We need an air shower for the way into a cleanroom. One gowned person walks in from the dirty side, gets blown off from both sides, and leaves by the far door. Our customers are small electronics and food plants that can't justify a big multi-person tunnel. I expect 200 a year. It should sell for about €6,000, so aim to build it for €3,500.

With the doors shut, the body must fit within 1750 mm wide, 1100 mm front to back and 2350 mm high. Door hardware may stand up to 400 mm into the rooms. Partition walls close off both sides, so all filter changes happen from inside. Customers stock HEPA filters of 610 × 610 × 69 mm, so use that size. Keep the whole thing under 500 kg, because it arrives assembled and is craned off the lorry. Inside I want 650 × 700 mm clear of anything sticking out, 600 mm between the door frames, and a floor that takes a 150 kg person. The jets should still reach 18 m/s when the filters are due for a change, and be aimable 20° each way. Blow time should be settable up to a minute. Only one door may ever be open, and neither during a blow. Somebody will tug a locked door with 500 N, yet a power cut must free both. Opening shouldn't take more than 50 N. Supply is 380 V three-phase with neutral, 50 Hz, 3 kW at most. It gets wiped down with alcohol.

We have turning and milling, welding, lasers and a punch press, brakes, small presses, tube work, metal spinning and a coating line. Outside, we can get castings, forgings, extrusions, plastic and rubber mouldings, glass, circuit boards and printed parts.

The designer's answer:

**What the brief fixes**

The stocked filter sets the layout, because it is 610 mm square and the body may be only 1750 mm wide. The other cases are a 150 kg person on the floor, a 500 N tug on a locked door, jets of 18 m/s behind dirty filters, and a crane lift. Filters and blowers must be reached from the chamber. At 200 a year, large press tools won't pay, but a small die or mould can where one unit uses dozens of a piece.

**Standing the filters up**

Each side gets a cabinet with its own blower and HEPA filter. Laid flat, two filters beside the narrowest permitted chamber would need 2 × 610 + 650 = 1870 mm, which is over the limit. Stood upright behind the nozzles, each fits a cabinet 400 mm wide. With a 790 mm passage the body comes to 1590 mm.

Air enters a low grille and pre-filter. The blower sends it up a Ø90 pipe into a plenum 127 mm deep behind the filter, then inward through the filter to the nozzles. At 320 m³/h the 570 mm square filter opening sees only 0.27 m/s.

**Jets and the blower behind them**

Each side has six nozzles of 27 mm bore, in three rows. At 320 m³/h the jets run at 0.0889 / (6 × 0.000573) = 26 m/s, which takes about 400 Pa. The blower must give about 580 Pa to cover grille, pipe and filters as well. Its forward-curved blades reach a diameter of 160 mm, so at 2850 rpm the tips run at 24 m/s. I estimate 20 m/s at the nozzles once the filters lose 310 Pa.

Each nozzle is a spun stainless ball between two polyethylene liners. Three springs of 8 N press the rear liner, so the ball stays where a hand aims it, up to 22.5° each way.

Four rubber mounts of 76 N/mm carry the 14 kg blower. It bounces at √(304,000 / 14) / 2π = 23 Hz, half its running speed, and a fabric sleeve joins it to the pipe.

**Folded sheet instead of a frame**

A tube skeleton would need about 14 m of 30 × 30 × 2 mm tube a cabinet, or some 49 kg for the pair, and the skins would still have to be folded. I let the skins carry the load. Each cabinet is two 1.2 mm shells that meet in a flanged seam, welded to floor, top, rails and a 2 mm blower deck.

The base is a 2 mm pan on seven hat sections at 198 mm pitch. A 150 kg person on the 146 mm between hats gives 1500 × 146 / 8 = 27,400 N mm, of which the glued 1.2 mm tread takes 17% by its stiffness. Over a shoe 250 mm long the rest puts 136 MPa on the pan, below the 140 MPa I allow for DC01.

**Doors that open outward and let go**

An inward leaf 724 mm wide would sweep most of the 910 mm chamber, so both doors open outward. Leaves and frames are mitred 304 tube with toughened glass.

For locking I compared a solenoid bolt with an electromagnet. A bolt can bind while someone leans on the door, just when it has to release. An 1800 N magnet has nothing to bind and lets go when power fails. It sits 634 mm from the hinges and the middle of the pull 524 mm, so a 500 N tug there loads it with 500 × 524 / 634 = 413 N.

Reed switches report both doors to a PLC. The stop button directly breaks the feed to the magnets and the blowers' contactor. The blow time is set with keys on a display board.

**Changing things from inside**

Three screwed panels close each inner wall, flush in a rebate on foam tape. Four clamps squeeze the HEPA gasket from 6 to 4.2 mm. The top panel carries wired controls, so two keepers hook it into its opening, and two wire ropes hold it once unhooked. With the grille off, a guard with 8 mm slots still covers the blower's inlet.

**Making 200 a year within the cost**

- Most sheet is DC01, laser cut, folded and powder coated. All-stainless cabinets would suit alcohol, but the cost aim rules them out. Stainless goes to the doors, tread, nozzles and pulls.
- Walls round the plenum are galvanised, since a powder gun can't reach the hollows behind them.
- The grille has 935 holes, which suits the turret punch.
- Tube is sawn and drilled. Nozzle dishes and balls are spun.
- Two pieces earn a stamping die and a mould: 12,800 wheel blades a year are stamped and 4,800 nozzle liners are moulded.
- Motors, filters, closers, hinges, locks, glass and controls are bought.

**Building it round one cabinet**

1. Weld and coat the base, cabinets and roof. In each cabinet the plenum comes first, and the shells slide over it.
2. Fit the electrics, blower, HEPA filter and nozzle panel to each cabinet.
3. Screw the left cabinet to the base, lay the tread, then bolt on the door frames and roof.
4. Push the right cabinet up to them and fix it there. Oversize holes take up 2 mm of error.
5. Seal the corners, wire, fit the locks, close the inner walls, hang the doors and close the roof.

**Check against the brief**

- Body: met, at 1590 × 1000 mm and 2127 mm high over the cable gland, within 1750 × 1100 × 2350 mm. The closer arms stand out 328 of the 400 mm allowed.
- Mass: to be weighed with the floor's new hats. The pieces add up to about 455 kg, though the program states 420, and each added hat brings 2.7 kg.
- Crane lift: not safe yet, and to be tested. If two of the four eyes take everything, each carries 2.23 kN and its bracket averages 159 MPa along its bend, too near its yield at 235 MPa. Brackets of 6 mm bring that to 159 × (4/6)² = 71 MPa, and M16 eyes, rated at 500 kg each on slanting slings, must replace the M10, rated at only 170 kg.
- Room inside: met, against 650 × 700 mm. It is 737 mm across, from the stop button to the line of the tilted nozzles opposite, and 810 mm between the door pulls.
- Doorway: met, at 690 mm between the stops for the 600 mm asked. With the leaf at only 90°, its inner pull leaves 607 mm.
- Floor: not met. A whole foot gives 136 MPa, but weight on one heel is spread over less length, and below 243 mm the pan passes 140 MPa. It needs more hats under the passage, spaced for one heel by sum and test; they add weight.
- Filter size and changing from inside: met. The 610 × 610 × 69 mm filter passes the 724 × 944 mm opening behind the nozzle panel.
- Jets: to be tested. The 20 m/s rests on an assumed fan curve.
- Aim: met, 22.5° each way against 20°.
- Blow time: to be tested. The board has keys and a display for it, but the control program isn't part of this design and must be written, for up to 60 s.
- Door force: not shown. An estimated 18 N m from the closer gives 44 N at the end of the pull nearest the hinges, but EN 1154 lets a size 2 closer take 36 N m to open, or 87 N. One that opens with at most 20 N m must be specified, then tested.
- Locking, 500 N tug and release: to be tested on the first unit. The control program must keep the second door locked, and both during a blow. The stop button frees both, so the buyer must say whether both may then open.
- Supply: met, against 3 kW. If both motors ran at full load with 80% efficiency, they and the controls would draw 2 × 1.1 / 0.8 + 0.1 = 2.85 kW, and the blowers need far less.
- Wiping with alcohol: met on the stainless; not shown on the powder coat, whose grade must be chosen and tested for it; not met on the display's acrylic window, which alcohol can craze. Polycarbonate must replace it, once tested with alcohol.
- Cost: not costed. Parts and hours must be priced against €3,500. Coated mild steel, flexible sheet processes and bought units serve it.

Some points stay open. The motors are far larger than the roughly 150 W each shaft needs, and a smaller one is worth trying after the air test. The floor is a 51 mm step up, which can trip people, so its edge must be marked in a warning colour at both doors. The door sweep clears the tread by 0.3 mm, so some air leaks there. The lowest nozzles are 829 mm above the tread, so shins get no direct jet. Unless the buyer agrees to that and to the leak, the cabinets need a lower row of nozzles and the leaves drop seals. The base, door frames and panels without mains parts have no earth lead of their own. A chafed mains lead could make them live, so each must get one to an earth stud.

**Before anyone lifts it or steps in**

The model below has none of these changes yet. Brackets, eyes, hats, step markings, earth leads, window, powder grade, closer and control program all hold up its release.

design.py (build123d, millimetres) builds the pieces and their assembly, and ends with product, the parts list, where each made piece names the folder of its shop programs. Its other words: bodies: what moves as one, the first standing still; joins: how the copies of a body hold; joints: a tree, each at 0 in the pose drawn; stops: copies that meet at the end of a range; loops: pins that close a linkage; springs: their two ends; cables: drawn only; order: each copy with the way it comes from, and how far; show: about six seconds of the product at work; carries: the load of its use; yearly: how many are made in a year; spec: the ratings, loads, sizes and flows of such a product; drives: what moves each axis; tools: tool points with their payload; harnesses: wires and cables with their ends, holds and runs, cut to length. Part 1 of 5:

FILE: design.py
"""Air shower for one person, blowing from both sides."""

import math

from build123d import *


# ---- Main sizes
WIDTH, DEPTH, HEIGHT = 1590, 1000, 2100
CABINET_W = 400
PASSAGE = WIDTH - 2 * CABINET_W
BASE_H = 50
CEILING = 2040
T, T2, T3 = 1.2, 2, 3  # sheet thicknesses; the inside radius of a bend is one thickness
FLANGE = 25
CORNER_GAP, CUT_PLAY = 0.2, 0.2  # between flanges, and round what sits in a cut opening
CORNER_R = 2  # of cut outlines and windows
PIN_PLAY = 0.05  # round the pins and stems of bought units
CLEAR = {3: 3.4, 4: 4.5, 5: 5.5, 6: 6.6, 8: 9, 10: 11}  # clearance holes
TAPPING_PILOT, TAPPING_CLEAR = 3.3, 4.8  # for ST4.2 screws
CLINCH_HOLE = {5: 6.4, 6: 8.7}
STANDOFF_HOLE = {3: 4.2, 5: 7.1}
STUD_FLANGE, STUD_FLANGE_T = {4: 5.5, 5: 6.5, 6: 7.5, 8: 9}, 1  # ISO 13918 PT weld studs
STUD_HOLE = {d: flange + 0.5 for d, flange in STUD_FLANGE.items()}
EARTH_FLANGE, EARTH_FLANGE_T = 14, 2  # the lug's seat on an earth stud; it is capped while the sheet is coated
WASHER, WIDE_WASHER, PENNY_WASHER = (12, 6.4, 1.6), (15, 5.3, 1), (20, 5.3, 1.2)  # ISO 7089 M6, ISO 7093 M5, penny M5: outside, bore, thickness
LOCK_WASHER, SPRING_WASHER = (10, 6.4, 0.7), (14, 6.4, 1.5)  # serrated safety washer and DIN 6796 conical washer M6, both pressed flat
RIVET_NUT_HOLE, RIVET_NUT_HEAD, RIVET_NUT_L, RIVET_NUT_FOLD = 7, 9, 8.5, (9.5, 1)  # countersunk M5, as set
GLAND_HOLE = 20.2  # M20 gland
CONTROL_HOLE = 22.3  # IEC 60947-5-1 panel hole

# ---- Base and roof
STIFFENER_W, STIFFENER_FOOT, STIFFENER_L, STIFFENER_PITCH, STIFFENERS = 60, 20, 940, 198, 7
ANCHOR_D, ANCHOR_X, ANCHOR_Y = 12, STIFFENERS // 2 * STIFFENER_PITCH, 420  # M10 floor anchors
FIT_PLAY = 2  # by which door frames and roof may be off size; the right cabinet is pushed up to them
FLOOR_HOLE, FRAME_HOLE, ROOF_HOLE = 10, 8, 8  # oversize, under washers
TREAD_W, TREAD_L = PASSAGE - 2 * FIT_PLAY, DEPTH - 8
FLOOR = BASE_H + T
LID_TAPE_W, LID_TAPE_T, LID_TAPE_GAP = 20, 3, 2  # foam under the roof lid: its width, and its height free and squeezed
ROOF_H = HEIGHT - CEILING - T - LID_TAPE_GAP
LEDGE_LEG = 16  # of the angles that carry the lid along the cabinets
ROOF_BOLT_Y, ROOF_BOLT_Z = (-330, -110, 110, 330), 2058
CABLE_HOLE, SENSOR_CABLE_HOLE, LEAD_HOLE, LEAD_CLEAR = 20, 12, 8, 13  # for grommets, and clear of the smallest one's flange
WAY_Y, WAY_Z, WAY_HOLE = 220, 2059, 25.5  # mains cross the roof behind the lamp, 24 V before it
BUSH_THREAD, BUSH_L, BUSH_BORE, BUSH_RING = 25, 10, 20, (29, 4)  # M25 conduit bush and its lock ring
RIB_H, RIB_FOOT, RIB_L, LID_RIB_Y = 16, 16, 700, 165  # Z sections under the roof lid, and behind nozzle panels and filter seats
SEALANT = 5  # leg of the silicone fillets between the modules
LID_GAP, LID_SCREW_INSET = 1, 14
LID_SCREW_X, LID_SCREW_Y = (-220, 0, 220), (-450, -225, 0, 225, 450)
LID_SCREWS = [*[(s * (PASSAGE / 2 - LID_SCREW_INSET), y) for s in (-1, 1) for y in LID_SCREW_Y], *[(x, s * (DEPTH / 2 - LID_SCREW_INSET)) for s in (-1, 1) for x in LID_SCREW_X]]
LIGHT_W, LIGHT_CUT, LIGHT_RIM, LIGHT_BODY, LIGHT_DEEP, LIGHT_FACE, DIFFUSER_W = 170, 134, 3, 130, 22, 120, 126
LIGHT_SCREWS = [(a * (LIGHT_W + LIGHT_CUT) / 4, b * (LIGHT_W + LIGHT_CUT) / 4) for a in (-1, 1) for b in (-1, 1)]

# ---- Cabinet. Its own x (called u) runs from the chamber wall outward; the left one is the right one turned about z.
SKIN_U, SKIN_Y = CABINET_W - T, DEPTH / 2 - T  # inner faces of the shell
SEAM_FLANGE, SHELL_R = 20, 3  # the long bends of shells, base and roof have a softer inside radius
SEAM_PLAY, SEAM_RELIEF = 1, 6.5  # slots of the shelves round the seam, and round its bends
DECK_PLAY, DECK_STOP = 1.5, (370, 20)  # at each end of the deck, and the angle that covers the gap and sets the deck's height
BACKING_W, BACKING_H, BACKING_L = 40, 20, 390  # hat behind the skin where an open door meets it
OPENING_Y, REBATE_U, REBATE_W = 390, 16, 28  # the panels lie flush in a rebate
REBATE_Y = OPENING_Y - REBATE_W
GRILLE_Z, NOZZLE_PANEL_Z, SERVICE_Z = (140, 540), (680, 1680), (1680, 2010)
PANEL_GAP = 1.5
TAPE_W, TAPE_T, TAPE_SQUEEZE = 10, 4, 1.2
PANEL_H = REBATE_U - TAPE_T + TAPE_SQUEEZE
SCREW_INSET, PANEL_HOLE = 17, 6  # M5, with play for the bends of the rebate
SCREW_Y = OPENING_Y - SCREW_INSET
RAIL_SCREW_Z = (NOZZLE_PANEL_Z[0] + SCREW_INSET, NOZZLE_PANEL_Z[1] - SCREW_INSET)
POST_SCREW_Z = {GRILLE_Z: (200, 480), NOZZLE_PANEL_Z: (730, 1030, 1330, 1630), SERVICE_Z: (1740, 1950)}
KEEPER_Y, KEEPER_U, KEEPER_FOOT, KEEPER_NOSE, KEEPER_PLAY = 330, 30, 16, 10, 2.5  # hook a service panel into its opening
KEEPER_SWING, KEEPER_DROP = 4, 14  # degrees out at the bottom and mm down, which unhook it
LANYARD_D, LANYARD_HOLE, LANYARD_U, LANYARD_Z, LANYARD_SPAN = 1.5, 4, 23, 1725, 70  # the unhooked panel hangs on two wire ropes
FRAME_SCREW_Z = (150, 560, 1790, 1910)
FLOOR_SCREWS = [(u, y) for u in (70, 350) for y in (-420, -200, 200, 420)]
LIFT_Y, LIFT_THREAD = 470, 10  # sockets for DIN 580 eye bolts
LIFT_BRACKET_L, LIFT_BRACKET_T, LIFT_BRACKET_TOE = 120, 4, 20
INLET_AT, DECK_CABLE_AT, DECK_SENSOR_AT = (105, -450), (94, 460), (250, 460)  # supply gland, motor cable and sensor cable
EARTH_Z, ROOF_EARTH_AT = 1775, (60, 160)  # earth studs inside the rear faces and in the roof
COVER_EARTH_AT = (140, 1750)  # on the service panel that covers the mains
SIGNAL_Z, SIGNAL_PITCH = 1710, 116
NAMEPLATE, NAMEPLATE_Z = (150, 90, 0.8), 1720
SENSOR_Z, SENSOR_D, SENSOR_HOLE, SENSOR_L, SENSOR_OUT = 610, 18, 18.5, 55, 7  # M18 barrel
STOP_Z = 1750  # within 1700 of the tread, ISO 13850
SWITCH_Z, SWITCH_SCREWS = 1850, [(a * 18, b * 18) for a in (-1, 1) for b in (-1, 1)]  # main switch on the rear face

# ---- Plenums and filters
DECK_Z, LID_Z = NOZZLE_PANEL_Z
PLENUM_Y = OPENING_Y + T
PLENUM_FLANGE, CHEEK_U, FLARE_UP, FLARE_END = 20, 5, 4, 10  # cheeks and flares stop short of the rebate's bends
WALL_U = 270
HEPA_W, HEPA_D, HEPA_RIM = 610, 69, 20  # EN 1822 panel, 610 x 610 x 69
HEPA_OPEN, HEPA_PACK, PLEAT = HEPA_W - 2 * HEPA_RIM, 53, 10
HEPA_GASKET_W, HEPA_GASKET, HEPA_GAP = 15, 6, 4.2  # the gasket's width, and its height free and squeezed
HEPA_Z = (DECK_Z + LID_Z) / 2
LEDGE_U, HEPA_PLAY, HEPA_HEADROOM = 190, 2.5, 6  # the pocket is higher than the filter's diagonal of 614, so that it can't wedge
SEAT_RIB_Y, PLENUM_SEALANT = 305, 8  # ribs behind the gasket's upright runs; leg of the fillets beside the filter
CLAMP_Y, CLAMP_Z, CLAMP_W, CLAMP_PLAY, CLAMP_HEEL, CLAMP_TOE = 330, 190, 60, 6, 14, 27
CLAMP_LIFT, CLAMP_SCREW_L = 7, 20  # the pressure screws take frames from 65 to 70 deep
CLAMP_H, CLAMP_SCREW_X = HEPA_GAP + HEPA_D + CLAMP_LIFT, (HEPA_W - HEPA_RIM) / 2 - CLAMP_Y
PREFILTER, PREFILTER_RIM, PREFILTER_PACK, PREFILTER_PLAY = (700, 290, 20), 10, 15, 1
FILTER_STOP = (80, 13)
CHANNEL_T, CHANNEL_HEEL, CHANNEL_STUD_X, CHANNEL_STUD_Y = 1, 9, 280, 158
VENT_D, VENT_PITCH, VENT_ROW, VENT_COLUMNS, VENT_ROWS = 8, 15, 13, 45, 21

# ---- Nozzle. Its own z runs from the panel's face into the cabinet.
NOZZLE_X, NOZZLE_PITCH = 205, 300
NOZZLES = [(s * NOZZLE_X, k * NOZZLE_PITCH) for k in (-1, 0, 1) for s in (-1, 1)]
NOZZLE_D, NOZZLE_CUT, NOZZLE_BORE, NOZZLE_T = 160, 140, 27, 0.8
DISH_MOUTH_R, DISH_FLOOR_R, DISH_H, DISH_BENDS = 68, 51, 28, (3, 5)
BALL_R, SOCKET_R, SPOUT_H, SWIVEL = 35, 34, 50, 22.5
THROAT_L, THROAT_R = 4, 8
SPOUT_ROOT, BALL_MOUTH = 50.5, 50  # degrees from the axis
LINER_D, LINER_FOOT_D, LINER_H, LINER_GAP = 76, 75, 7, 6  # the gap lets the rear liner follow the ball's size
LINER_EAR, LINER_EAR_T, LINER_SEAT_R = 14, 2.5, BALL_R - 0.02
LINER_TAPER = 15  # degrees from the axis
BALL_Z = DISH_H + LINER_H + LINER_GAP / 2
SPACER_D, SPACER_L, SPACER_HOLE = 8, 25, 8.5
RETAINER_Z = DISH_H + STUD_FLANGE_T + SPACER_L
SPRING_D, SPRING_WIRE, SPRING_FREE, SPRING_Z = 10.5, 0.9, 16.5, BALL_Z + LINER_GAP / 2 + LINER_EAR_T  # 8 N each
RETAINER_D, RETAINER_MOUTH_R, RETAINER_FLOOR_R, RETAINER_BENDS = 170, 72, 55, (4, 3)
NOZZLE_STUDS = (44, 3, 90)  # radius, count and first angle of the circle
NOZZLE_STUD_L = 35

# ---- Blower. Its own z is the shaft, from the motor's flange; x points outward and y up
# The blade tips run at 24 m/s and give about 580 Pa: 320 m3/h a side and jets of 26 m/s with new filters, 20 m/s when these lose 310 Pa
BLOWER_U, BLOWER_Y = 244, -70
SCROLL_W, OUTLET_H, OUTLET_X = 70, 110, 61
SCROLL_TOP, SCROLL_STEP = 95, 12  # the spiral widens by one step a quarter turn, anticlockwise as seen on the shaft's end
SCROLL_IN, SCROLL_LOW, SCROLL_OUT = (SCROLL_TOP + k * SCROLL_STEP for k in (1, 2, 3))
OUTLET = (SCROLL_OUT - OUTLET_X - 4, SCROLL_W - 4)
TONGUE_ANGLE, TONGUE_R = 30, 10
PLATE_RIM, PLATE_CORNER, OUTLET_FLANGE, OUTLET_FLANGE_R = 6, 110, 100, 20
PLATE_X = (-SCROLL_IN - PLATE_RIM, SCROLL_OUT + PLATE_RIM)
INLET_FACE = 2 * T3 + SCROLL_W
PIPE_AT = (BLOWER_U + (OUTLET_X + SCROLL_OUT) / 2, BLOWER_Y - INLET_FACE / 2)  # in the cabinet
PIPE_D, PIPE_T, OUTLET_SPIGOT_L, DECK_PIPE_L = 90, 1.5, 30, 220
DUCT_SLEEVE_L, DUCT_SLEEVE_T, DUCT_SLEEVE_LAP = 120, 1, 30
CLIP_W, CLIP_T, CLIP_GRIP, CLIP_WORM, CLIP_HEAD = 9, 0.7, 0.2, (10, 18), (7, 5)  # DIN 3017 worm-drive clip
WHEEL_D, WHEEL_W, WHEEL_Z, WHEEL_EYE = 164, 50, 13, 124
BLADES, BLADE_T, BLADE_ROOT, BLADE_LEG, BLADE_R, BLADE_ANGLES = 32, 1, 63.5, 12, 8, (-20, 65)
BLADE_SHOULDER = 2  # on each side of the tabs; disc and ring lie against them
HUB_D, HUB_FLANGE_D, HUB_FLANGE_T, HUB_NOSE_D, HUB_CHAMFER, HUB_WASHER_D, HUB_THREAD = 36, 64, 8, 30, 0.5, 30, 6
BELL_D, BELL_THROAT, BELL_H, BELL_LIP, BELL_BENDS, BELL_T, INLET_CUT = 204, 118, 14, 4, (2.5, 10), 1, 168
GUARD_SLOT, GUARD_WEB, GUARD_RINGS, GUARD_EYE, GUARD_SPOKE = 8, 3, 5, 20, 6  # slots of 8 stop a finger, ISO 13857
MOTOR_FLANGE, MOTOR_FLANGE_T, MOTOR_BOLTS, MOTOR_SPIGOT = 120, 14, 100, 80  # IEC 80 B34: face flange FT100 and feet
MOTOR_H, FOOT_SPAN, FOOT_Z, FOOT_HOLE = 80, 125, (-50, -150), 10  # IEC 60072 sizes H, A, C and B, K
FOOT_BOLTS = [(s * FOOT_SPAN / 2, z) for s in (-1, 1) for z in FOOT_Z]
FOOT_RIM, FOOT_T, FOOT_WEB, FOOT_THREAD = 14, 10, 8, 8
MOTOR_D, MOTOR_L, MOTOR_CORE_D, MOTOR_SPIGOT_H, MOTOR_SEAL_D = 156, 237, 136, 3, 40
MOTOR_FINS, MOTOR_FIN_T, MOTOR_FIN_Z, MOTOR_SHIELD = 32, 3, (-42, -172), (150, 19)
MOTOR_BOX, MOTOR_BOX_R, MOTOR_BOX_TOP, MOTOR_BOX_Z, MOTOR_LID = 98, 8, 124, -100, (102, 8)
MOTOR_GLAND_Y, MOTOR_GLAND_D, MOTOR_GLAND_H = 96, 22, 24
COWL_T, COWL_R, COWL_SLOTS, COWL_SLOT, COWL_SPOKE = 3, 8, (56, 46, 36, 26), 6, 7
FAN_D, FAN_HUB_D, FAN_W, FAN_Z, FAN_BLADES = 110, 34, 26, -205, 7
MOTOR_SCREWS, HUB_SCREWS, BELL_STUDS = (MOTOR_BOLTS / 2, 4, 45), (25, 4, 45), (94, 6, 0)  # radius, count and first angle of each circle
SHAFT_D, SHAFT_L, SHAFT_SHOULDER_D, SHAFT_CHAMFER, MOTOR_THREAD, SHAFT_THREAD_L = 19, 40, 25, 1, 6, 16
HUB_L = SHAFT_L + 1  # proud of the shaft's end, so that the end screw clamps the hub to the shoulder
KEY_W, KEY_L, KEY_TOP = 6, 30, 12
HUB_BORE, KEYWAY_W, KEYWAY_TOP = SHAFT_D + 0.02, KEY_W + 0.02, KEY_TOP + 0.3  # 19 H7 with a DIN 6885 keyway
MOTOR_RPM, MOTOR_NM = 2850, 3.7
# Four rubber mounts of 76 N/mm stand round the centre of the blower's 14 kg: it bounces at 23 Hz, half of its running speed
BUFFER_D, BUFFER_H, BUFFER_PLATE, BUFFER_THREAD, BUFFER_STUD_L = 20, 20, (19.4, 2), 6, 18
BUFFER_X, BUFFER_Z, BUFFER_RIM = 90, (-25, -115), 12
BUFFERS = [(s * BUFFER_X, z) for s in (1, -1) for z in BUFFER_Z]
STOOL_W, STOOL_H, STOOL_FOOT, STOOL_L = 130, 100, 20, 220
BLOWER_Z = BASE_H + T2 + STOOL_H + BUFFER_H + T3 + MOTOR_H
BLOWER_LIFT = 50  # off the mounts and over the kick rail

# ---- Doors. Depths are counted inward from the end face; the exit is the mirror image of the entry
TUBE_T = 2
FRAME_W, FRAME_D = 30, 45
CHAMBER_L = DEPTH - 2 * FRAME_D
JAMB_X, HEADER_Z = (PASSAGE - FRAME_W) / 2, CEILING - FRAME_W / 2
JAMB_LOW = FLOOR + FIT_PLAY  # on a bed of sealant
DOOR_GAP = 3
LEAF_X, LEAF_D = PASSAGE / 2 - FRAME_W - DOOR_GAP, 30
LEAF_LOW, LEAF_TOP = 57, CEILING - FRAME_W - DOOR_GAP
STILE_W, BOTTOM_RAIL, LOCK_RAIL, TOP_RAIL = 50, 50, 80, 60
LIGHT_X = LEAF_X - STILE_W
LIGHT_H = (LEAF_TOP - LEAF_LOW - BOTTOM_RAIL - LOCK_RAIL - TOP_RAIL) / 2
LOCK_RAIL_Z = LEAF_LOW + BOTTOM_RAIL + LIGHT_H + LOCK_RAIL / 2
TOP_RAIL_Z, BOTTOM_RAIL_Z = LEAF_TOP - TOP_RAIL / 2, LEAF_LOW + BOTTOM_RAIL / 2
PANE_Z = [LOCK_RAIL_Z + s * (LOCK_RAIL + LIGHT_H) / 2 for s in (-1, 1)]
BEAD, BEAD_T, BEAD_R, PANE_T, PANE_PLAY = 10, 1, 0.5, 5, 3
BEAD_SCREW_X, BEAD_SCREW_Z, BEAD_THREAD, BEAD_PLAY = (-200, 200), (-340, 0, 340), 3, 1  # the inner beads are solid bar, and screwed
BEAD_HOLES = [(x, (LEAF_D - BEAD) / 2) for x in BEAD_SCREW_X]
STOP_W, STOP_D = 20, 10
SWEEP_W, SWEEP_H, SWEEP_FOOT, SWEEP_ROOT, SWEEP_TIP = 16, 5.5, 1.5, 1, 0.8  # a thin lip that just clears the tread
SEAL_W, SEAL_FOOT, SEAL_LIP, SEAL_H = 10, 1.2, 0.8, FRAME_D - STOP_D - LEAF_D + 0.3  # a lip that the closer can press shut
HINGE_L, HINGE_W, HINGE_T, KNUCKLE, HINGE_PIN, HINGE_LIFT, HINGE_RING = 100, 60, 4, 12, 6, 38, 1.5
HINGE_X, HINGE_Z = LEAF_X + DOOR_GAP / 2, (350, 1020, 1690)
HINGE_SCREW_X, HINGE_SCREW_Z = 18, (10, 25, 40)
DOOR_SWING = 153  # until the bumper on the closer meets the cabinet
PULL_X, PULL_SPAN, PULL_OUT, PULL_D, PULL_R = -160, 220, 55, 20, 30
SPIGOT_D, SPIGOT_L, SPIGOT_GROOVE, SPIGOT_NECK, DRIVER_SLOT, PULL_HOLE, PULL_SET_THREAD = 11.7, 14, 5, 10, 2, 8.5, 4
PULL_THREAD, PULL_BORE, PULL_DEPTH, PULL_STUD_L, PULL_STUD_THREAD, STUD_CHAMFER = 8, 12, 16, 42, 12, 0.8
STUD_SHOULDER = LEAF_D - TUBE_T
REED_X, REED_D, REED_L = -120, 10, 20

# ---- Closer and lock
PINION_X, PINION_OUT, PINION_D, PINION_BOSS, CLOSER_Z = 205, 28, 14, 25, 1972
CLOSER_X, CLOSER_H, CLOSER_D, CLOSER_EAR, CLOSER_EAR_T = (-115, 70), 44, 52, 30, 10  # from the pinion
CLOSER_SCREWS = [(x, z) for x in (CLOSER_X[0] - 18, CLOSER_X[1] + 18) for z in (-10, 10)]
CLOSER_R, CLOSER_BOSS_D, CLOSER_PLUG_D, CLOSER_PLUG_OUT, CLOSER_VALVE_D, CLOSER_VALVE_AT = 12, 26, 30, 31, 6, 15
BUMPER_D = 20
PINION_CAP, PINION_NECK_D, PINION_SQUARE, PINION_SCREW = (20, 6), 18, 10, (14, 4)
SHOE_X, SHOE_OUT, SHOE_T, SHOE_SCREW_X = 115, 20, 3, 22
SHOE_PLATE, SHOE_LUG_T = (60, 24), 4
ARM_EYE_D, FOREARM_W, ARM_RIVET_H, ARM_PLAY = 28, 14, 4, 0.2
SLEEVE_D, SLEEVE_X, SLEEVE_L = 12, 25, 110  # sets the forearm's length
MAIN_ARM, FOREARM, ARM_T, ARM_W, ARM_PIN, MAIN_ARM_Z, FOREARM_Z = 290, 310, 6, 20, 8, 2010, 2018
LOCK_X, MAGNET_Z, MAGNET_SCREW_Z = -270, 2036.5, 2032  # the magnet's screws pull beside the header's upper wall
MAGNET, MAGNET_BAY, MAGNET_SINK, POLE_PITCH = (170, 25, 41), 8, 6, 16
ARMATURE, ARMATURE_THREAD = (130, 11, 33), 6
GUIDE_PIN, GUIDE_PIN_L, GUIDE_HOLE, GUIDE_PINS = 4, 7, 5.5, [(-45, 0), (45, 0)]  # let the armature rock, but not turn
LOCK_PLATE_Z, LOCK_SCREW_X, LOCK_SCREW_Z, LOCK_LEAD_Z = (2014, 2080), 75, 2069, 2051
BRACKET_W, BRACKET_T, BRACKET_R, BRACKET_Z = 135, 5, 6.5, (1947, 2013, 2055)  # its heel bears at the top rail's upper corner
BRACKET_SCREW_X, BRACKET_SCREW_Z, CUSHION_T = (-30, 0, 30), 1956, 3
BRACKET_OUT = T3 + MAGNET[1] + ARMATURE[1] + CUSHION_T
HEADER_SCREWS = [(x + s * half, z) for x, half, z in ((SHOE_X, SHOE_SCREW_X, HEADER_Z), (LOCK_X, LOCK_SCREW_X, MAGNET_SCREW_Z)) for s in (-1, 1)]
TOP_RAIL_SCREWS = [(PINION_X + x, CLOSER_Z + z) for x, z in CLOSER_SCREWS] + [(LOCK_X + x, BRACKET_SCREW_Z) for x in BRACKET_SCREW_X]

# ---- Operator panel and power tray
FASCIA, FASCIA_CUT, OVERLAY = (230, 140), (180, 90), (214, 124, 0.5)
FASCIA_THREAD, FASCIA_STUDS = 4, [(a * 100, b * 55) for a in (-1, 1) for b in (-1, 1)]
WINDOW, WINDOW_Y, WINDOW_LAP = (60, 34, 1.5), 16, 3
KEY_PITCH, KEY_Y, KEY_D, KEY_HOLE = 30, -28, 13, 14
KEYS = [(KEY_PITCH * k, KEY_Y) for k in range(-2, 3)]
KEY_BODY, KEY_LEGS, KEY_LEG_HOLE = (12, 12, 3.5), (12.5, 5), 1.2  # 12 mm tactile switch
KEY_LEG, KEY_LEG_Z, KEY_STEM_D, KEY_STEM_L, KEY_WELL, KEY_CAP_Z, KEY_CAP_H = (0.4, 0.9, 4.8), 1.3, 6.8, 6, 2.8, 7, 5
KEY_USES = ("up", "down", "light", "blow", "stop")
BUZZER_AT, BUZZER_HOLE, BOARD_PLUG_AT = (55, 16), 3, (-62, -8)
BOARD, BOARD_STANDOFF, BOARD_HOLE = (170, 80, 1.6), 10, 3.2
BOARD_SCREWS = [(s * x, y) for s in (-1, 1) for x, y in ((78, 33), (78, -28), (15, -16))]
TRAY_L, TRAY_W, TRAY_H, TRAY_T, TRAY_FOOT = 620, 250, 100, 2, 35
TRAY_FLANGE_L = 600
TRAY_HOLE, TRAY_STUDS = 8.5, [(a * 330, b * 90) for a in (-1, 1) for b in (-1, 1)]
DIN_W, DIN_H, DIN_HOOK = 35, 7.5, 5.5  # EN 60715 rail
RAILS = {"Power rail": (-32, 277), "Control rail": (-306, -60)}  # from and to, along the tray
DUCT_W, DUCT_H, DUCT_T, DUCT_Y, DUCT_SLOT, DUCT_PITCH = 25, 60, 1.5, 110, 10, 20
DUCTS = {"Upper": ((-185, 305), 1), "Lower": ((-305, 305), -1)}  # span, and side of the rails
MAINS_RISER, CONTROL_RISER, RISER_L = 290, -45, 192
RAIL_DEVICES = {  # width, height, depth, height of the front, depth of the shoulders
    "Motor breaker": (53.4, 85, 68, 45, 44), "Control breaker": (35.6, 85, 68, 45, 44),
    "Contactor": (45, 58, 73, 35, 51), "Overload relay": (45, 80, 80, 45, 50), "Power supply": (40, 90, 100, 66, 88),
    "PLC": (110, 100, 70, 50, 47), "Terminal": (5.2, 47.7, 42, 33, 31.5), "Earth terminal": (5.2, 47.7, 42, 33, 31.5),
    "End clamp": (8, 45, 30, 20, 22)}
POLES = {  # the clamps above and below, from the rear of the cabinet to its front
    "Motor breaker": ("1 3 5", "2 4 6"), "Control breaker": ("1 3", "2 4"), "Contactor": ("1 3 5 A1 A2", "2 4 6 13 14"),
    "Overload relay": ("1 3 5 95 96", "2 4 6 97 98"), "Power supply": ("M1 M2 P1 P2", "PE N L"),
    "PLC": ("P M 1M I0 I1 I2 I3 I4 I5 I6 I7 I8 I9 I10 I11 I12 I13", "1L Q0 Q1 Q2 Q3 Q4 2L Q5 Q6 Q7 Q8 Q9 A B FE"),
    "Terminal": ("1", "2"), "Earth terminal": ("1", "2"), "End clamp": ("", "")}
BRIDGE_Y, BRIDGE_PIN, BRIDGE_DEPTH = {"+24V": 4, "0V": -4}, 2.5, 12  # two shafts in each terminal take plug-in bridges
BRIDGE_BACK, BRIDGE_GRIP = 4, 0.04
TOGGLE, DIAL, CASE_VENT, CASE_VENT_PITCH, CASE_SEAM = (8, 9), (14, 2), (2, 14), 5, 0.6  # toggle, current dial, cooling slots and pole seams of the devices

# ---- Bought devices in the panels; depths are counted from the panel's face
BARREL_D, BEZEL_D, BEZEL_H, LENS_D, LENS_H = 22, 29, 3, 27, 9  # IEC 60947-5-1 lamps and stop button
LENS_THREAD, LENS_NECK, LENS_SOCKET = 18, 6, 8  # the lens screws into the bezel
SIGNAL_L, SIGNAL_BAY, SIGNAL_CLAMP_X, SIGNAL_CLAMP_DEPTH = 42, 9, 6, 37
SIGNAL_BAY_W, SIGNAL_WALL, SIGNAL_CLAMP_D = 13.6, 2, 6.5
STOP_COLLAR, STOP_BARREL, STOP_STEM, STOP_HEAD, STOP_HEAD_Z, STOP_TRAVEL = 11, 13, 18, (40, 19), 20, 5
CONTACT_PITCH, CONTACT_H, CONTACT_BACK, CONTACT_CLAMP_DEPTH, CONTACT_CARRIER = 10, 38, 47, 39, 6
SWITCH_PLATE, SWITCH_SINK, SWITCH_SHAFT, SWITCH_HOLE = (64, 64, 5), 2.5, 8, 10
SWITCH_W, SWITCH_L, SWITCH_R, SWITCH_DECKS = 43, 39, 3, (23, 32.5)
SWITCH_THREAD, SWITCH_THREAD_L, SWITCH_SOCKET, SWITCH_SHAFT_L = 4, 12, 7, 12
SWITCH_ENTRY, CONTACT_ENTRY = (9, 8.5, 7), (4.5, 12, 4.5)  # mouths for the wires
KNOB_BAR, KNOB_H, KNOB_D, KNOB_T = (60, 10), 17, 29, 3
PADLOCK_HOLE, PADLOCK_AT, PADLOCK_LUG, PADLOCK_PLAY = 7, (21, 16), (16, 5, 24), 0.5  # the holes of knob and lug line up at 0 only
GLAND_THREAD, GLAND_AF, GLAND_H, GLAND_L = 20, 25, 27, 8
GLAND_BODY_H, GLAND_NUT_Z, GLAND_NUT_H, GLAND_DOME_R, GLAND_BORE, GLAND_SEAL_Z = 6.5, 7.5, 10, 4, 13, 12

# ---- Wiring
FIELD = {  # the cores of each 24 V cable, in the order of their terminals
    "panel": ("+24V", "0V", "RS485_A", "RS485_B"), "exit lock": ("EXIT_LOCK", "0V"), "exit reed": ("+24V", "EXIT_SHUT"), "lamp": ("LIGHT", "0V"),
    "stop": ("+24V", "SAFE_24V", "STOP_OK"), "sensor": ("+24V", "0V", "PERSON"), "entry reed": ("+24V", "ENTRY_SHUT"), "entry lock": ("ENTRY_LOCK", "0V")}
STRIP = [*[(cable, net) for cable, nets in FIELD.items() for net in nets], (None, "0V"), (None, "0V")]
SUPPLY_D, MOTOR_CABLE_D, SENSOR_CABLE_D = 8.8, 8, 4.7
MOUNT_W, MOUNT_H = 20, 5  # self-adhesive tie mount
TIE_PITCH, SLACK = 145, 1
LUG_TOP = EARTH_FLANGE_T + 1  # of a ring lug on its earth stud
ROOF_TIE_X, TRAY_TIE_Z, WALL_TIE_Z, SHAFT_DROP = 340, 2000, (1850, 1730), 1060
PANEL_TIE_Y, PANEL_LOOP = {"Left": 40, "Right": 130}, 680  # the tie on each service panel, and the free length before it, which stays slack while the panel hangs on its ropes
MOTOR_TIE_Y, LID_TIE_Y = (350, 130), (-20, -310)  # motor cables under the decks, and on the left plenum
LID_ARCH_L, LID_ARCH_H = 240, 90  # the left one arches clear of the lid's cut edge to a tie on the front wall
MOTOR_DROP = 420  # hangs free, so that the blower can float and be lifted off its mounts
SENSOR_TIE_U, SENSOR_TIE_Y = 320, (360, 80)  # the sensor's cable keeps away from the motor's
TOP_TIE_X, TOP_TIE_Y = 475, 410  # under the tops: beside the bushes, and before the rear wall
LANE_X, LAMP_TIE_Y, DOOR_TIE_Y = -245, (-130, 160), (300, 415)  # along the roof
ON_ROOF, UNDER_TOP, UNDER_DECK = CEILING + T, HEIGHT - T2, DECK_Z - T2
MAINS_LEVEL, CROSSING_LEVEL, CONTROL_LEVEL = 20, 35, 49  # where the bundles lie in the ducts, above the tray

UP = (Align.CENTER, Align.CENTER, Align.MIN)
DOWN = (Align.CENTER, Align.CENTER, Align.MAX)


# ================================================================ Shapes that many pieces share

def polar(r, angle):
    return r * math.cos(math.radians(angle)), r * math.sin(math.radians(angle))


def circle(r, count, first):
    return [polar(r, first + 360 * k / count) for k in range(count)]


def middle(span):
    return (span[0] + span[1]) / 2


def strip(path, t, radii=()):
    """Section of folded sheet. The path runs along one face, with the metal on its left; radii: inside, bend by bend."""
    points = [Vector(*p) for p in path]
    ways = [(b - a).normalized() for a, b in zip(points, points[1:])]
    lefts = [Vector(-w.Y, w.X) for w in ways]
    with BuildSketch(mode=Mode.PRIVATE) as section:
        with BuildLine():
            for depth in (0, t):
                here = points[0] + lefts[0] * depth
                for k, (a, b) in enumerate(zip(ways, ways[1:])):
                    turn = math.atan2(a.cross(b).Z, a.dot(b))
                    setback = ((radii[k] if radii else t) + t * (turn > 0)) * math.tan(abs(turn) / 2)
                    start = points[k + 1] - a * setback + lefts[k] * depth
                    Line(here, start)
                    here = points[k + 1] + b * setback + lefts[k + 1] * depth
                    TangentArc(start, here, tangent=a)
                Line(here, points[-1] + lefts[-1] * depth)
            Line(points[0], points[0] + lefts[0] * t)
            Line(points[-1], points[-1] + lefts[-1] * t)
        make_face()
    return section.sketch


def pan(length, width, height, t, lips=(0, 0), gap=CORNER_GAP, r=0):
    """A tray on z = 0 with four flanges folded up and relieved corners; lips: returns on the flanges across x and across y; r: inside radius, if not one thickness."""
    radii, bend = [r or t] * 2, (r or t) + t
    with BuildPart(mode=Mode.PRIVATE) as tray:
        for plane, across, along, lip in ((Plane.XZ, length / 2, width / 2, lips[0]), (Plane.YZ, width / 2, length / 2, lips[1])):
            wall_top, run = height - bend * bool(lip), along - t - gap
            extrude(plane * strip([(-across, wall_top), (-across, 0), (across, 0), (across, wall_top)], t, radii), amount=along - bend, both=True)
            with BuildSketch(plane):  # the flanges run on into the corners
                with Locations(*[(s * (across - t / 2), (wall_top + bend) / 2) for s in (1, -1)]):
                    Rectangle(t, wall_top - bend)
            extrude(amount=run, both=True)
            if lip and plane == Plane.XZ:  # these returns stop short, for the punch of the last bends; beside them the flange rises to its full height
                tab = height + lip - 2 * t
                with Locations((0, 0, wall_top)):
                    with GridLocations(length - t, 2 * run - tab, 2, 2):
                        Box(t, tab, bend, align=UP)
                run -= tab + t
            if lip:
                for path in ([(across, height / 2), (across, height), (across - lip, height)], [(lip - across, height), (-across, height), (-across, height / 2)]):
                    extrude(plane * strip(path, t, radii), amount=run, both=True)
    return tray.part


def hat(width, height, foot, t):
    """Section of a top hat that stands on its two feet."""
    w, h = width / 2 - t, height - t
    return Plane.XZ * strip([(-w - foot, 0), (-w, 0), (-w, h), (w, h), (w, 0), (w + foot, 0)], t)


def folded_angle(length, foot, leg):
    """An angle along y, with its foot toward +x and its leg toward +z."""
    with BuildPart() as angle:
        extrude(Plane.XZ * strip([(0, leg), (0, 0), (foot, 0)], T), amount=length / 2, both=True)
    return angle.part


def tube(w, h, wall):
    with BuildSketch(mode=Mode.PRIVATE) as section:
        RectangleRounded(w, h, 1.5 * wall)
        RectangleRounded(w - 2 * wall, h - 2 * wall, 0.5 * wall, mode=Mode.SUBTRACT)
    return section.sketch


def holes(plane, places, d, reach):
    """Cuts round holes through whatever lies within reach of the plane."""
    with BuildSketch(plane, mode=Mode.PRIVATE) as circles:
        with Locations(*places):
            Circle(d / 2)
    extrude(circles.sketch, amount=reach, both=True, mode=Mode.SUBTRACT)


def nut_seats(face, places):
    """Countersunk holes for rivet nuts in one wall of a tube."""
    with Locations(*[face.location * Pos(*place) for place in places]):
        CounterSinkHole(RIVET_NUT_HOLE / 2, RIVET_NUT_HEAD / 2, TUBE_T, 90)


def other_hand(piece):
    with BuildPart() as image:
        add(piece)
        mirror(about=Plane.XZ, mode=Mode.REPLACE)
    return image.part


def make_ring(outside, bore, height):
    with BuildPart() as ring:
        with BuildSketch():
            Circle(outside / 2)
            Circle(bore / 2, mode=Mode.SUBTRACT)
        extrude(amount=height)
    return ring.part


def make_border(length, width, rim, height):
    with BuildPart() as border:
        with BuildSketch():
            Rectangle(length, width)
            Rectangle(length - 2 * rim, width - 2 * rim, mode=Mode.SUBTRACT)
        extrude(amount=height)
    return border.part


# ================================================================ Base and roof

def make_base_pan():
    with BuildPart() as base:
        with Locations((0, 0, BASE_H)):
            add(pan(WIDTH, DEPTH, BASE_H, T2, (FLANGE, FLANGE), r=SHELL_R), rotation=(180, 0, 0))
        top = Plane.XY.offset(BASE_H)
        holes(top, [(s * (PASSAGE / 2 + u), y) for s in (-1, 1) for u, y in FLOOR_SCREWS], TAPPING_PILOT, T2)
        holes(top, [(a * ANCHOR_X, b * ANCHOR_Y) for a in (-1, 1) for b in (-1, 1)], ANCHOR_D, T2)
    return base.part


def make_base_stiffener():
    with BuildPart() as stiffener:
        extrude(hat(STIFFENER_W, BASE_H - T2, STIFFENER_FOOT, T2), amount=STIFFENER_L / 2, both=True)
        holes(Plane.XY.offset(BASE_H - T2), [(0, -ANCHOR_Y), (0, ANCHOR_Y)], ANCHOR_D, T2)
    return stiffener.part


def make_tread():
    with BuildPart() as tread:
        Box(TREAD_W, TREAD_L, T, align=UP)
    return tread.part


def make_roof_pan():
    with BuildPart() as roof:
        add(pan(PASSAGE, DEPTH, ROOF_H, T, (0, FLANGE), r=SHELL_R))
        with BuildSketch():
            RectangleRounded(LIGHT_CUT, LIGHT_CUT, CORNER_R)
        extrude(amount=T, mode=Mode.SUBTRACT)
        holes(Plane.XY, LIGHT_SCREWS, TAPPING_PILOT, T)
        holes(Plane.XY, [(REED_X, s * (DEPTH - LEAF_D) / 2) for s in (-1, 1)], LEAD_HOLE, T)
        holes(Plane.XY.offset(ROOF_H), LID_SCREWS, TAPPING_PILOT, T)
        holes(Plane.YZ, [(y, ROOF_BOLT_Z - CEILING) for y in ROOF_BOLT_Y], ROOF_HOLE, PASSAGE)
        holes(Plane.YZ, [(s * WAY_Y, WAY_Z - CEILING) for s in (-1, 1)], WAY_HOLE, PASSAGE)
        holes(Plane.XZ, [(LOCK_X + s * LOCK_SCREW_X, LOCK_SCREW_Z - CEILING) for s in (-1, 1)], CLINCH_HOLE[5], DEPTH)
        holes(Plane.XZ, [(LOCK_X, LOCK_LEAD_Z - CEILING)], LEAD_HOLE, DEPTH)
    return roof.part


def make_lid_ledge():
    """With the returns of the roof's end faces, two of these give the lid's tape an unbroken seat."""
    blank = folded_angle(DEPTH - 2 * (FLANGE + CORNER_GAP), FLANGE - T, LEDGE_LEG)
    with BuildPart() as ledge:
        add(blank)
        holes(Plane.XY, [(LID_SCREW_INSET - T, y) for y in LID_SCREW_Y], TAPPING_PILOT, T)
    return ledge.part


def make_roof_lid():
    with BuildPart() as lid:
        with BuildSketch():
            RectangleRounded(PASSAGE - 2 * LID_GAP, DEPTH - 2 * LID_GAP, CORNER_R)
        extrude(amount=T)
        holes(Plane.XY, LID_SCREWS, TAPPING_CLEAR, T)
    return lid.part


def make_panel_rib():
    """An open section, so that powder and cloth reach all of it."""
    with BuildPart() as rib:
        extrude(Plane.XZ * strip([(-RIB_FOOT, 0), (0, 0), (0, RIB_H - T), (RIB_FOOT - T, RIB_H - T)], T), amount=RIB_L / 2, both=True)
    return rib.part


# ================================================================ Cabinets

def shell(lamps):
    """Half a cabinet's skin: rebate, door post, end face, half the outer wall, seam flange."""
    tall = HEIGHT - BASE_H
    path = [(REBATE_U, -REBATE_Y), (REBATE_U, -OPENING_Y), (0, -OPENING_Y), (0, -DEPTH / 2), (CABINET_W, -DEPTH / 2), (CABINET_W, 0), (CABINET_W - SEAM_FLANGE, 0)]
    with BuildPart() as skin:
        extrude(strip(path, T, [SHELL_R] * 5), amount=tall, dir=(0, 0, 1))
        with BuildSketch(Plane.YZ):  # the rebate stops short of floor and top
            with Locations((-OPENING_Y - T - SHELL_R, 0), (-OPENING_Y - T - SHELL_R, tall)):
                Rectangle(2 * REBATE_W, 2 * FLANGE + 1, align=(Align.MIN, Align.CENTER))
        extrude(amount=2 * REBATE_U, mode=Mode.SUBTRACT)
        holes(Plane.YZ.offset(REBATE_U), [(-SCREW_Y, z - BASE_H) for row in POST_SCREW_Z.values() for z in row], STANDOFF_HOLE[5], T)
        holes(Plane.YZ, [((FRAME_D - DEPTH) / 2, z - BASE_H) for z in FRAME_SCREW_Z], FRAME_HOLE, T)
        if lamps:
            holes(Plane.XZ.offset(DEPTH / 2), [((CABINET_W + s * SIGNAL_PITCH) / 2, SIGNAL_Z - BASE_H) for s in (-1, 1)], CONTROL_HOLE, T)
    return skin.part


def make_right_front_shell():
    return shell(lamps=False)


def make_right_rear_shell():
    return other_hand(shell(lamps=False))


def make_left_rear_shell():
    switch = Plane((CABINET_W / 2, -DEPTH / 2, SWITCH_Z - BASE_H), x_dir=(1, 0, 0), z_dir=(0, -1, 0))
    plain = shell(lamps=True)
    with BuildPart() as skin:
        add(plain)
        holes(switch, [(0, 0)], SWITCH_HOLE, T)
        holes(switch, SWITCH_SCREWS, CLEAR[4], T)
    return skin.part


def make_left_front_shell():
    return other_hand(shell(lamps=True))


def shelf(inner_u, half_y, flange, t, down=False):
    """A pan across the cabinet, out to the outer wall and slotted round its seam."""
    with BuildPart(mode=Mode.PRIVATE) as tray:
        with Locations((middle((inner_u, SKIN_U)), 0, 0)):
            add(pan(SKIN_U - inner_u, 2 * half_y, flange, t, gap=SHELL_R - t if half_y == SKIN_Y else CORNER_GAP), rotation=(180 * down, 0, 0))
        with Locations((CABINET_W, 0, 0)):
            Box(2 * (SEAM_FLANGE + SEAM_PLAY), 2 * (T + SEAM_PLAY), 3 * flange, mode=Mode.SUBTRACT)
            Box(2 * SEAM_RELIEF, 2 * (T + SHELL_R), 3 * flange, mode=Mode.SUBTRACT)
    return tray.part


def make_cabinet_floor():
    with BuildPart() as floor:
        add(shelf(T, SKIN_Y, FLANGE, T2))
        holes(Plane.XY, FLOOR_SCREWS, FLOOR_HOLE, T2)
        holes(Plane.XY, [(ANCHOR_X - PASSAGE / 2, s * ANCHOR_Y) for s in (-1, 1)], ANCHOR_D + 2 * FIT_PLAY, T2)
    return floor.part


def make_blower_stool():
    with BuildPart() as stool:
        extrude(hat(STOOL_W, STOOL_H, STOOL_FOOT, T2), amount=STOOL_L / 2, both=True)
        holes(Plane.XY.offset(STOOL_H), [(z - middle(BUFFER_Z), x) for x, z in BUFFERS], CLINCH_HOLE[BUFFER_THREAD], T2)
    return stool.part


def make_skin_backing():
    """Leads the push of a door that is opened right back into the cabinet's two long walls."""
    with BuildPart() as backing:
        extrude(hat(BACKING_W, BACKING_H, RIB_FOOT, T2), amount=BACKING_L / 2, both=True)
    return backing.part


def make_right_cabinet_top():
    with BuildPart() as top:
        add(shelf(T, SKIN_Y, FLANGE, T2, down=True))
        holes(Plane.XY, [(CABINET_W / 2, s * LIFT_Y) for s in (-1, 1)], CLEAR[LIFT_THREAD], T2)
    return top.part


def make_left_cabinet_top():
    with BuildPart() as top:
        add(make_right_cabinet_top())
        holes(Plane.XY, [INLET_AT], GLAND_HOLE, T2)
    return top.part


def make_lifting_bracket():
    """Leads an eye bolt's pull from under the top into the end wall."""
    wall = SKIN_Y - T2 - LIFT_Y
    with BuildPart() as bracket:
        extrude(Plane.YZ * strip([(wall, T2 - FLANGE), (wall, 0), (-LIFT_BRACKET_TOE, 0)], LIFT_BRACKET_T), amount=LIFT_BRACKET_L / 2, both=True)
        Hole(CLEAR[LIFT_THREAD] / 2)
    return bracket.part


def wall_rail(path, tab):
    """A rail between the door posts, spot welded to them by a tab at each end; its rebate flanges end at those of the posts."""
    lap = REBATE_U - SHELL_R
    with BuildPart(mode=Mode.PRIVATE) as rail:
        extrude(Plane.XZ * strip(path, T), amount=OPENING_Y - 2 * T, both=True)
        with Locations((REBATE_U - T, -OPENING_Y, 0), (REBATE_U - T, OPENING_Y, 0)):
            Box(REBATE_U, 2 * REBATE_W, HEIGHT, align=(Align.MIN, Align.CENTER, Align.CENTER), mode=Mode.SUBTRACT)
        ends = strip([(lap, OPENING_Y), (0, OPENING_Y), (0, -OPENING_Y), (lap, -OPENING_Y)], T)
        extrude(Plane.XY.offset(tab[0]) * ends, amount=tab[1] - tab[0], dir=(0, 0, 1))
    return rail.part


def make_kick_rail():
    h = GRILLE_Z[0] - BASE_H
    return wall_rail([(REBATE_U, h + REBATE_W), (REBATE_U, h), (0, h), (0, 0)], (FLANGE + 1, h - 2 * T))


def make_left_middle_rail():
    h = DECK_Z - GRILLE_Z[1]
    with BuildPart() as rail:
        add(wall_rail([(REBATE_U, h + REBATE_W), (REBATE_U, h), (0, h), (0, 0), (REBATE_U, 0), (REBATE_U, -REBATE_W)], (2 * T, h - 2 * T)))
        holes(Plane.YZ.offset(REBATE_U), [(0, h + SCREW_INSET)], STANDOFF_HOLE[5], T)
    return rail.part


def make_right_middle_rail():
    with BuildPart() as rail:
        add(make_left_middle_rail())
        holes(Plane.YZ, [(0, SENSOR_Z - GRILLE_Z[1])], SENSOR_HOLE, T)
    return rail.part


def make_head_rail():
    z = ROOF_BOLT_Z - SERVICE_Z[1]
    with BuildPart() as rail:
        add(wall_rail([(0, HEIGHT - SERVICE_Z[1]), (0, 0), (REBATE_U, 0), (REBATE_U, -REBATE_W)], (2 * T, HEIGHT - SERVICE_Z[1] - FLANGE - 1)))
        holes(Plane.YZ, [(y, z) for y in ROOF_BOLT_Y], CLINCH_HOLE[6], T)
        holes(Plane.YZ, [(s * WAY_Y, WAY_Z - SERVICE_Z[1]) for s in (-1, 1)], WAY_HOLE, T)
    return rail.part


def make_cross_rail():
    with BuildPart() as rail:
        extrude(Plane.XZ * strip([(PLENUM_FLANGE, REBATE_W), (0, REBATE_W), (0, -REBATE_W)], T), amount=REBATE_Y, both=True)
        holes(Plane.YZ, [(0, -SCREW_INSET)], STANDOFF_HOLE[5], T)
        holes(Plane.XY.offset(REBATE_W), [(PLENUM_FLANGE / 2, s * (KEEPER_Y - LANYARD_SPAN)) for s in (-1, 1)], LANYARD_HOLE, T)
    return rail.part


def make_blower_deck():
    with BuildPart() as deck:
        add(shelf(REBATE_U + T, SKIN_Y - DECK_PLAY, FLANGE, T2, down=True))
        holes(Plane.XY, [PIPE_AT], PIPE_D + CUT_PLAY, T2)
        holes(Plane.XY, [DECK_CABLE_AT], CABLE_HOLE, T2)
        holes(Plane.XY, [DECK_SENSOR_AT], SENSOR_CABLE_HOLE, T2)
    return deck.part


def make_deck_stop():
    length, leg = DECK_STOP
    return folded_angle(length, leg, leg)


def make_deck_pipe():
    return make_ring(PIPE_D, PIPE_D - 2 * PIPE_T, DECK_PIPE_L)


def make_plenum_cheek():
    with BuildPart() as cheek:
        extrude(strip([(SKIN_U, -PLENUM_FLANGE), (SKIN_U, 0), (CHEEK_U, 0)], T), amount=(LID_Z - DECK_Z + PLENUM_FLANGE) / 2, both=True)
    return cheek.part


def make_plenum_lid():
    return shelf(REBATE_U + T, PLENUM_Y, PLENUM_FLANGE, T)


def make_filter_wall():
    with BuildPart() as wall:
        add(pan(2 * PLENUM_Y, LID_Z - DECK_Z, PLENUM_FLANGE, T2))
        with BuildSketch():
            RectangleRounded(HEPA_OPEN, HEPA_OPEN, CORNER_R)
        extrude(amount=T2, mode=Mode.SUBTRACT)
    return wall.part


def make_plenum_flare():
    """Leads the air from the filter out to the nozzle panel; the filter stands on its ledge."""
    ledge, back = HEPA_Z - HEPA_W / 2 - DECK_Z, REBATE_U + T
    with BuildPart() as flare:
        extrude(Plane.XZ * strip([(WALL_U, ledge - PLENUM_FLANGE), (WALL_U, ledge), (LEDGE_U, ledge), (back, REBATE_W + FLARE_UP), (back, FLARE_END)], T), amount=PLENUM_Y, both=True)
    return flare.part


def make_filter_clamp():
    """Its foot seats on the filter wall; the screw in its toe is turned in until the gasket is squeezed by 30%, and locked."""
    web = HEPA_W / 2 + CLAMP_PLAY - CLAMP_Y
    with BuildPart() as clamp:
        extrude(Plane.XZ * strip([(web - CLAMP_TOE, CLAMP_H), (web, CLAMP_H), (web, 0), (CLAMP_HEEL, 0)], T3), amount=CLAMP_W / 2, both=True)
        holes(Plane.XY, [(0, 0)], STUD_HOLE[6], T3)
        holes(Plane.XY.offset(CLAMP_H), [(CLAMP_SCREW_X, 0)], CLINCH_HOLE[6], T3)
    return clamp.part


def panel_screws(span):
    places = [(s * SCREW_Y, z) for z in POST_SCREW_Z[span] for s in (-1, 1)] + [(0, z) for z in RAIL_SCREW_Z if span == NOZZLE_PANEL_Z]
    return [(y, z - middle(span)) for y, z in places]


def wall_panel(span):
    with BuildPart(mode=Mode.PRIVATE) as panel:
        add(pan(2 * (OPENING_Y - PANEL_GAP), span[1] - span[0] - 2 * PANEL_GAP, PANEL_H, T))
        holes(Plane.XY, panel_screws(span), PANEL_HOLE, T)
    return panel.part


def make_nozzle_panel():
    with BuildPart() as panel:
        add(wall_panel(NOZZLE_PANEL_Z))
        holes(Plane.XY, NOZZLES, NOZZLE_CUT, T)
    return panel.part


def make_return_grille():
    vents = [((i - (VENT_COLUMNS - 1 - j % 2) / 2) * VENT_PITCH, (j - VENT_ROWS // 2) * VENT_ROW) for j in range(VENT_ROWS) for i in range(VENT_COLUMNS - j % 2)]
    with BuildPart() as panel:
        add(wall_panel(GRILLE_Z))
        with Locations(*vents):
            Cylinder(VENT_D / 2, 4 * T, mode=Mode.SUBTRACT)
    return panel.part


def make_left_service_panel():
    with BuildPart() as panel:
        add(wall_panel(SERVICE_Z))
        with BuildSketch():
            RectangleRounded(*FASCIA_CUT, CORNER_R)
        extrude(amount=T, mode=Mode.SUBTRACT)
        holes(Plane.XY, FASCIA_STUDS, CLEAR[FASCIA_THREAD], T)
    return panel.part


def make_right_service_panel():
    with BuildPart() as panel:
        add(wall_panel(SERVICE_Z))
        holes(Plane.XY, [(0, STOP_Z - middle(SERVICE_Z))], CONTROL_HOLE, T)
    return panel.part


def make_panel_keeper():
    """With the screws out, its lower end stands on the cross rail and its nose catches behind the head rail."""
    half, deep = (SERVICE_Z[1] - SERVICE_Z[0]) / 2 - REBATE_W - PANEL_GAP, KEEPER_U - T
    blank = folded_angle(2 * half, KEEPER_FOOT, deep)
    with BuildPart() as keeper:
        add(blank)
        with BuildSketch(Plane.YZ) as nose:
            with Locations((half, deep)):
                Rectangle(KEEPER_NOSE + PANEL_GAP, KEEPER_U - REBATE_U - T - KEEPER_PLAY, align=(Align.MIN, Align.MAX))
            fillet(nose.vertices().group_by(Axis.X)[-1], CORNER_R)
        extrude(amount=T)
        holes(Plane.YZ, [(LANYARD_Z - middle(SERVICE_Z), LANYARD_U - T)], LANYARD_HOLE, T)
    return keeper.part

def make_prefilter_channel():
    web = PREFILTER[1] / 2 + PREFILTER_PLAY - CHANNEL_STUD_Y
    with BuildPart() as channel:
        extrude(Plane.YZ * strip([(web - PREFILTER_RIM, PREFILTER[2]), (web, PREFILTER[2]), (web, 0), (CHANNEL_HEEL, 0)], CHANNEL_T), amount=PREFILTER[0] / 2, both=True)
        holes(Plane.XY, [(-CHANNEL_STUD_X, 0), (CHANNEL_STUD_X, 0)], STUD_HOLE[4], CHANNEL_T)
    return channel.part


def make_filter_stop():
    length, leg = FILTER_STOP
    return folded_angle(length, leg, leg)


def make_nameplate():
    with BuildPart() as plate:
        with BuildSketch():
            RectangleRounded(*NAMEPLATE[:2], CORNER_R)
        extrude(amount=NAMEPLATE[2])
    return plate.part


# ================================================================ Nozzle

def make_nozzle_dish():
    with BuildPart() as dish:
        revolve(Plane.XZ * strip([(NOZZLE_D / 2, 0), (DISH_MOUTH_R, 0), (DISH_FLOOR_R, DISH_H), (SOCKET_R, DISH_H)], NOZZLE_T, DISH_BENDS), axis=Axis.Z)
    return dish.part


def make_nozzle_ball():
    """A hollow ball, drawn out to a cone that blends into a plain throat; the cone meets the front liner at the end of the swivel."""
    root = Vector(*polar(BALL_R, SPOUT_ROOT - 90))
    taper = math.atan2(root.X - NOZZLE_BORE / 2 - NOZZLE_T, root.Y + SPOUT_H - THROAT_L)
    with BuildPart() as ball:
        with BuildSketch(Plane.XZ):
            with BuildLine():
                for depth in (0, NOZZLE_T):
                    r, throat = BALL_R - depth, NOZZLE_BORE / 2 + NOZZLE_T - depth
                    FilletPolyline((throat, -SPOUT_H), (throat, THROAT_L - SPOUT_H + depth * math.tan(taper / 2)), polar(r, SPOUT_ROOT - 90), radius=THROAT_R + depth)
                    ThreePointArc(polar(r, SPOUT_ROOT - 90), (r, 0), polar(r, 90 - BALL_MOUTH))
                Line((NOZZLE_BORE / 2, -SPOUT_H), (NOZZLE_BORE / 2 + NOZZLE_T, -SPOUT_H))
                Line(polar(BALL_R, 90 - BALL_MOUTH), polar(BALL_R - NOZZLE_T, 90 - BALL_MOUTH))
            make_face()
        revolve(axis=Axis.Z)
    return ball.part


def liner_seat():
    """Half section of a liner's bore: a spherical land at the lip, and a cone that opens from it, too steep for the ball to wedge in."""
    mouth, lip = LINER_GAP / 2, LINER_GAP / 2 + LINER_H
    land = Vector(*polar(LINER_SEAT_R, LINER_TAPER))
    with BuildSketch(Plane.XZ) as section:
        with BuildLine():
            cone = Line((land.X + (land.Y - mouth) * math.tan(math.radians(LINER_TAPER)), mouth), land)
            arc = TangentArc(land, (math.sqrt(LINER_SEAT_R**2 - lip**2), lip), tangent=cone % 1)
            Polyline(arc @ 1, (0, lip), (0, mouth), cone @ 0)
        make_face()
    return section.sketch


def make_nozzle_liner():
    with BuildPart() as liner:
        with Locations((0, 0, LINER_GAP / 2 + LINER_EAR_T)):
            Cone(LINER_D / 2, LINER_FOOT_D / 2, LINER_H - LINER_EAR_T, align=UP)
        with BuildSketch(Plane.XY.offset(LINER_GAP / 2)):  # three ears centre it on the spacers
            Circle(LINER_D / 2)
            with PolarLocations(*NOZZLE_STUDS):
                with Locations((-LINER_EAR / 2, 0)):
                    SlotCenterToCenter(LINER_EAR, LINER_EAR)
                Circle(SPACER_HOLE / 2, mode=Mode.SUBTRACT)
        extrude(amount=LINER_EAR_T)
        revolve(liner_seat(), axis=Axis.Z, mode=Mode.SUBTRACT)  # springs press it onto the ball
    return liner.part


def make_nozzle_retainer():
    rim = T + TAPE_T - TAPE_SQUEEZE
    with BuildPart() as cup:
        revolve(Plane.XZ * strip([(BALL_R, RETAINER_Z), (RETAINER_FLOOR_R, RETAINER_Z), (RETAINER_MOUTH_R, rim), (RETAINER_D / 2, rim)], NOZZLE_T, RETAINER_BENDS), axis=Axis.Z)
        with PolarLocations(*NOZZLE_STUDS):
            Hole(CLEAR[5] / 2)
    return cup.part


def make_nozzle_spring():
    return make_ring(SPRING_D, SPRING_D - 2 * SPRING_WIRE, RETAINER_Z - SPRING_Z)
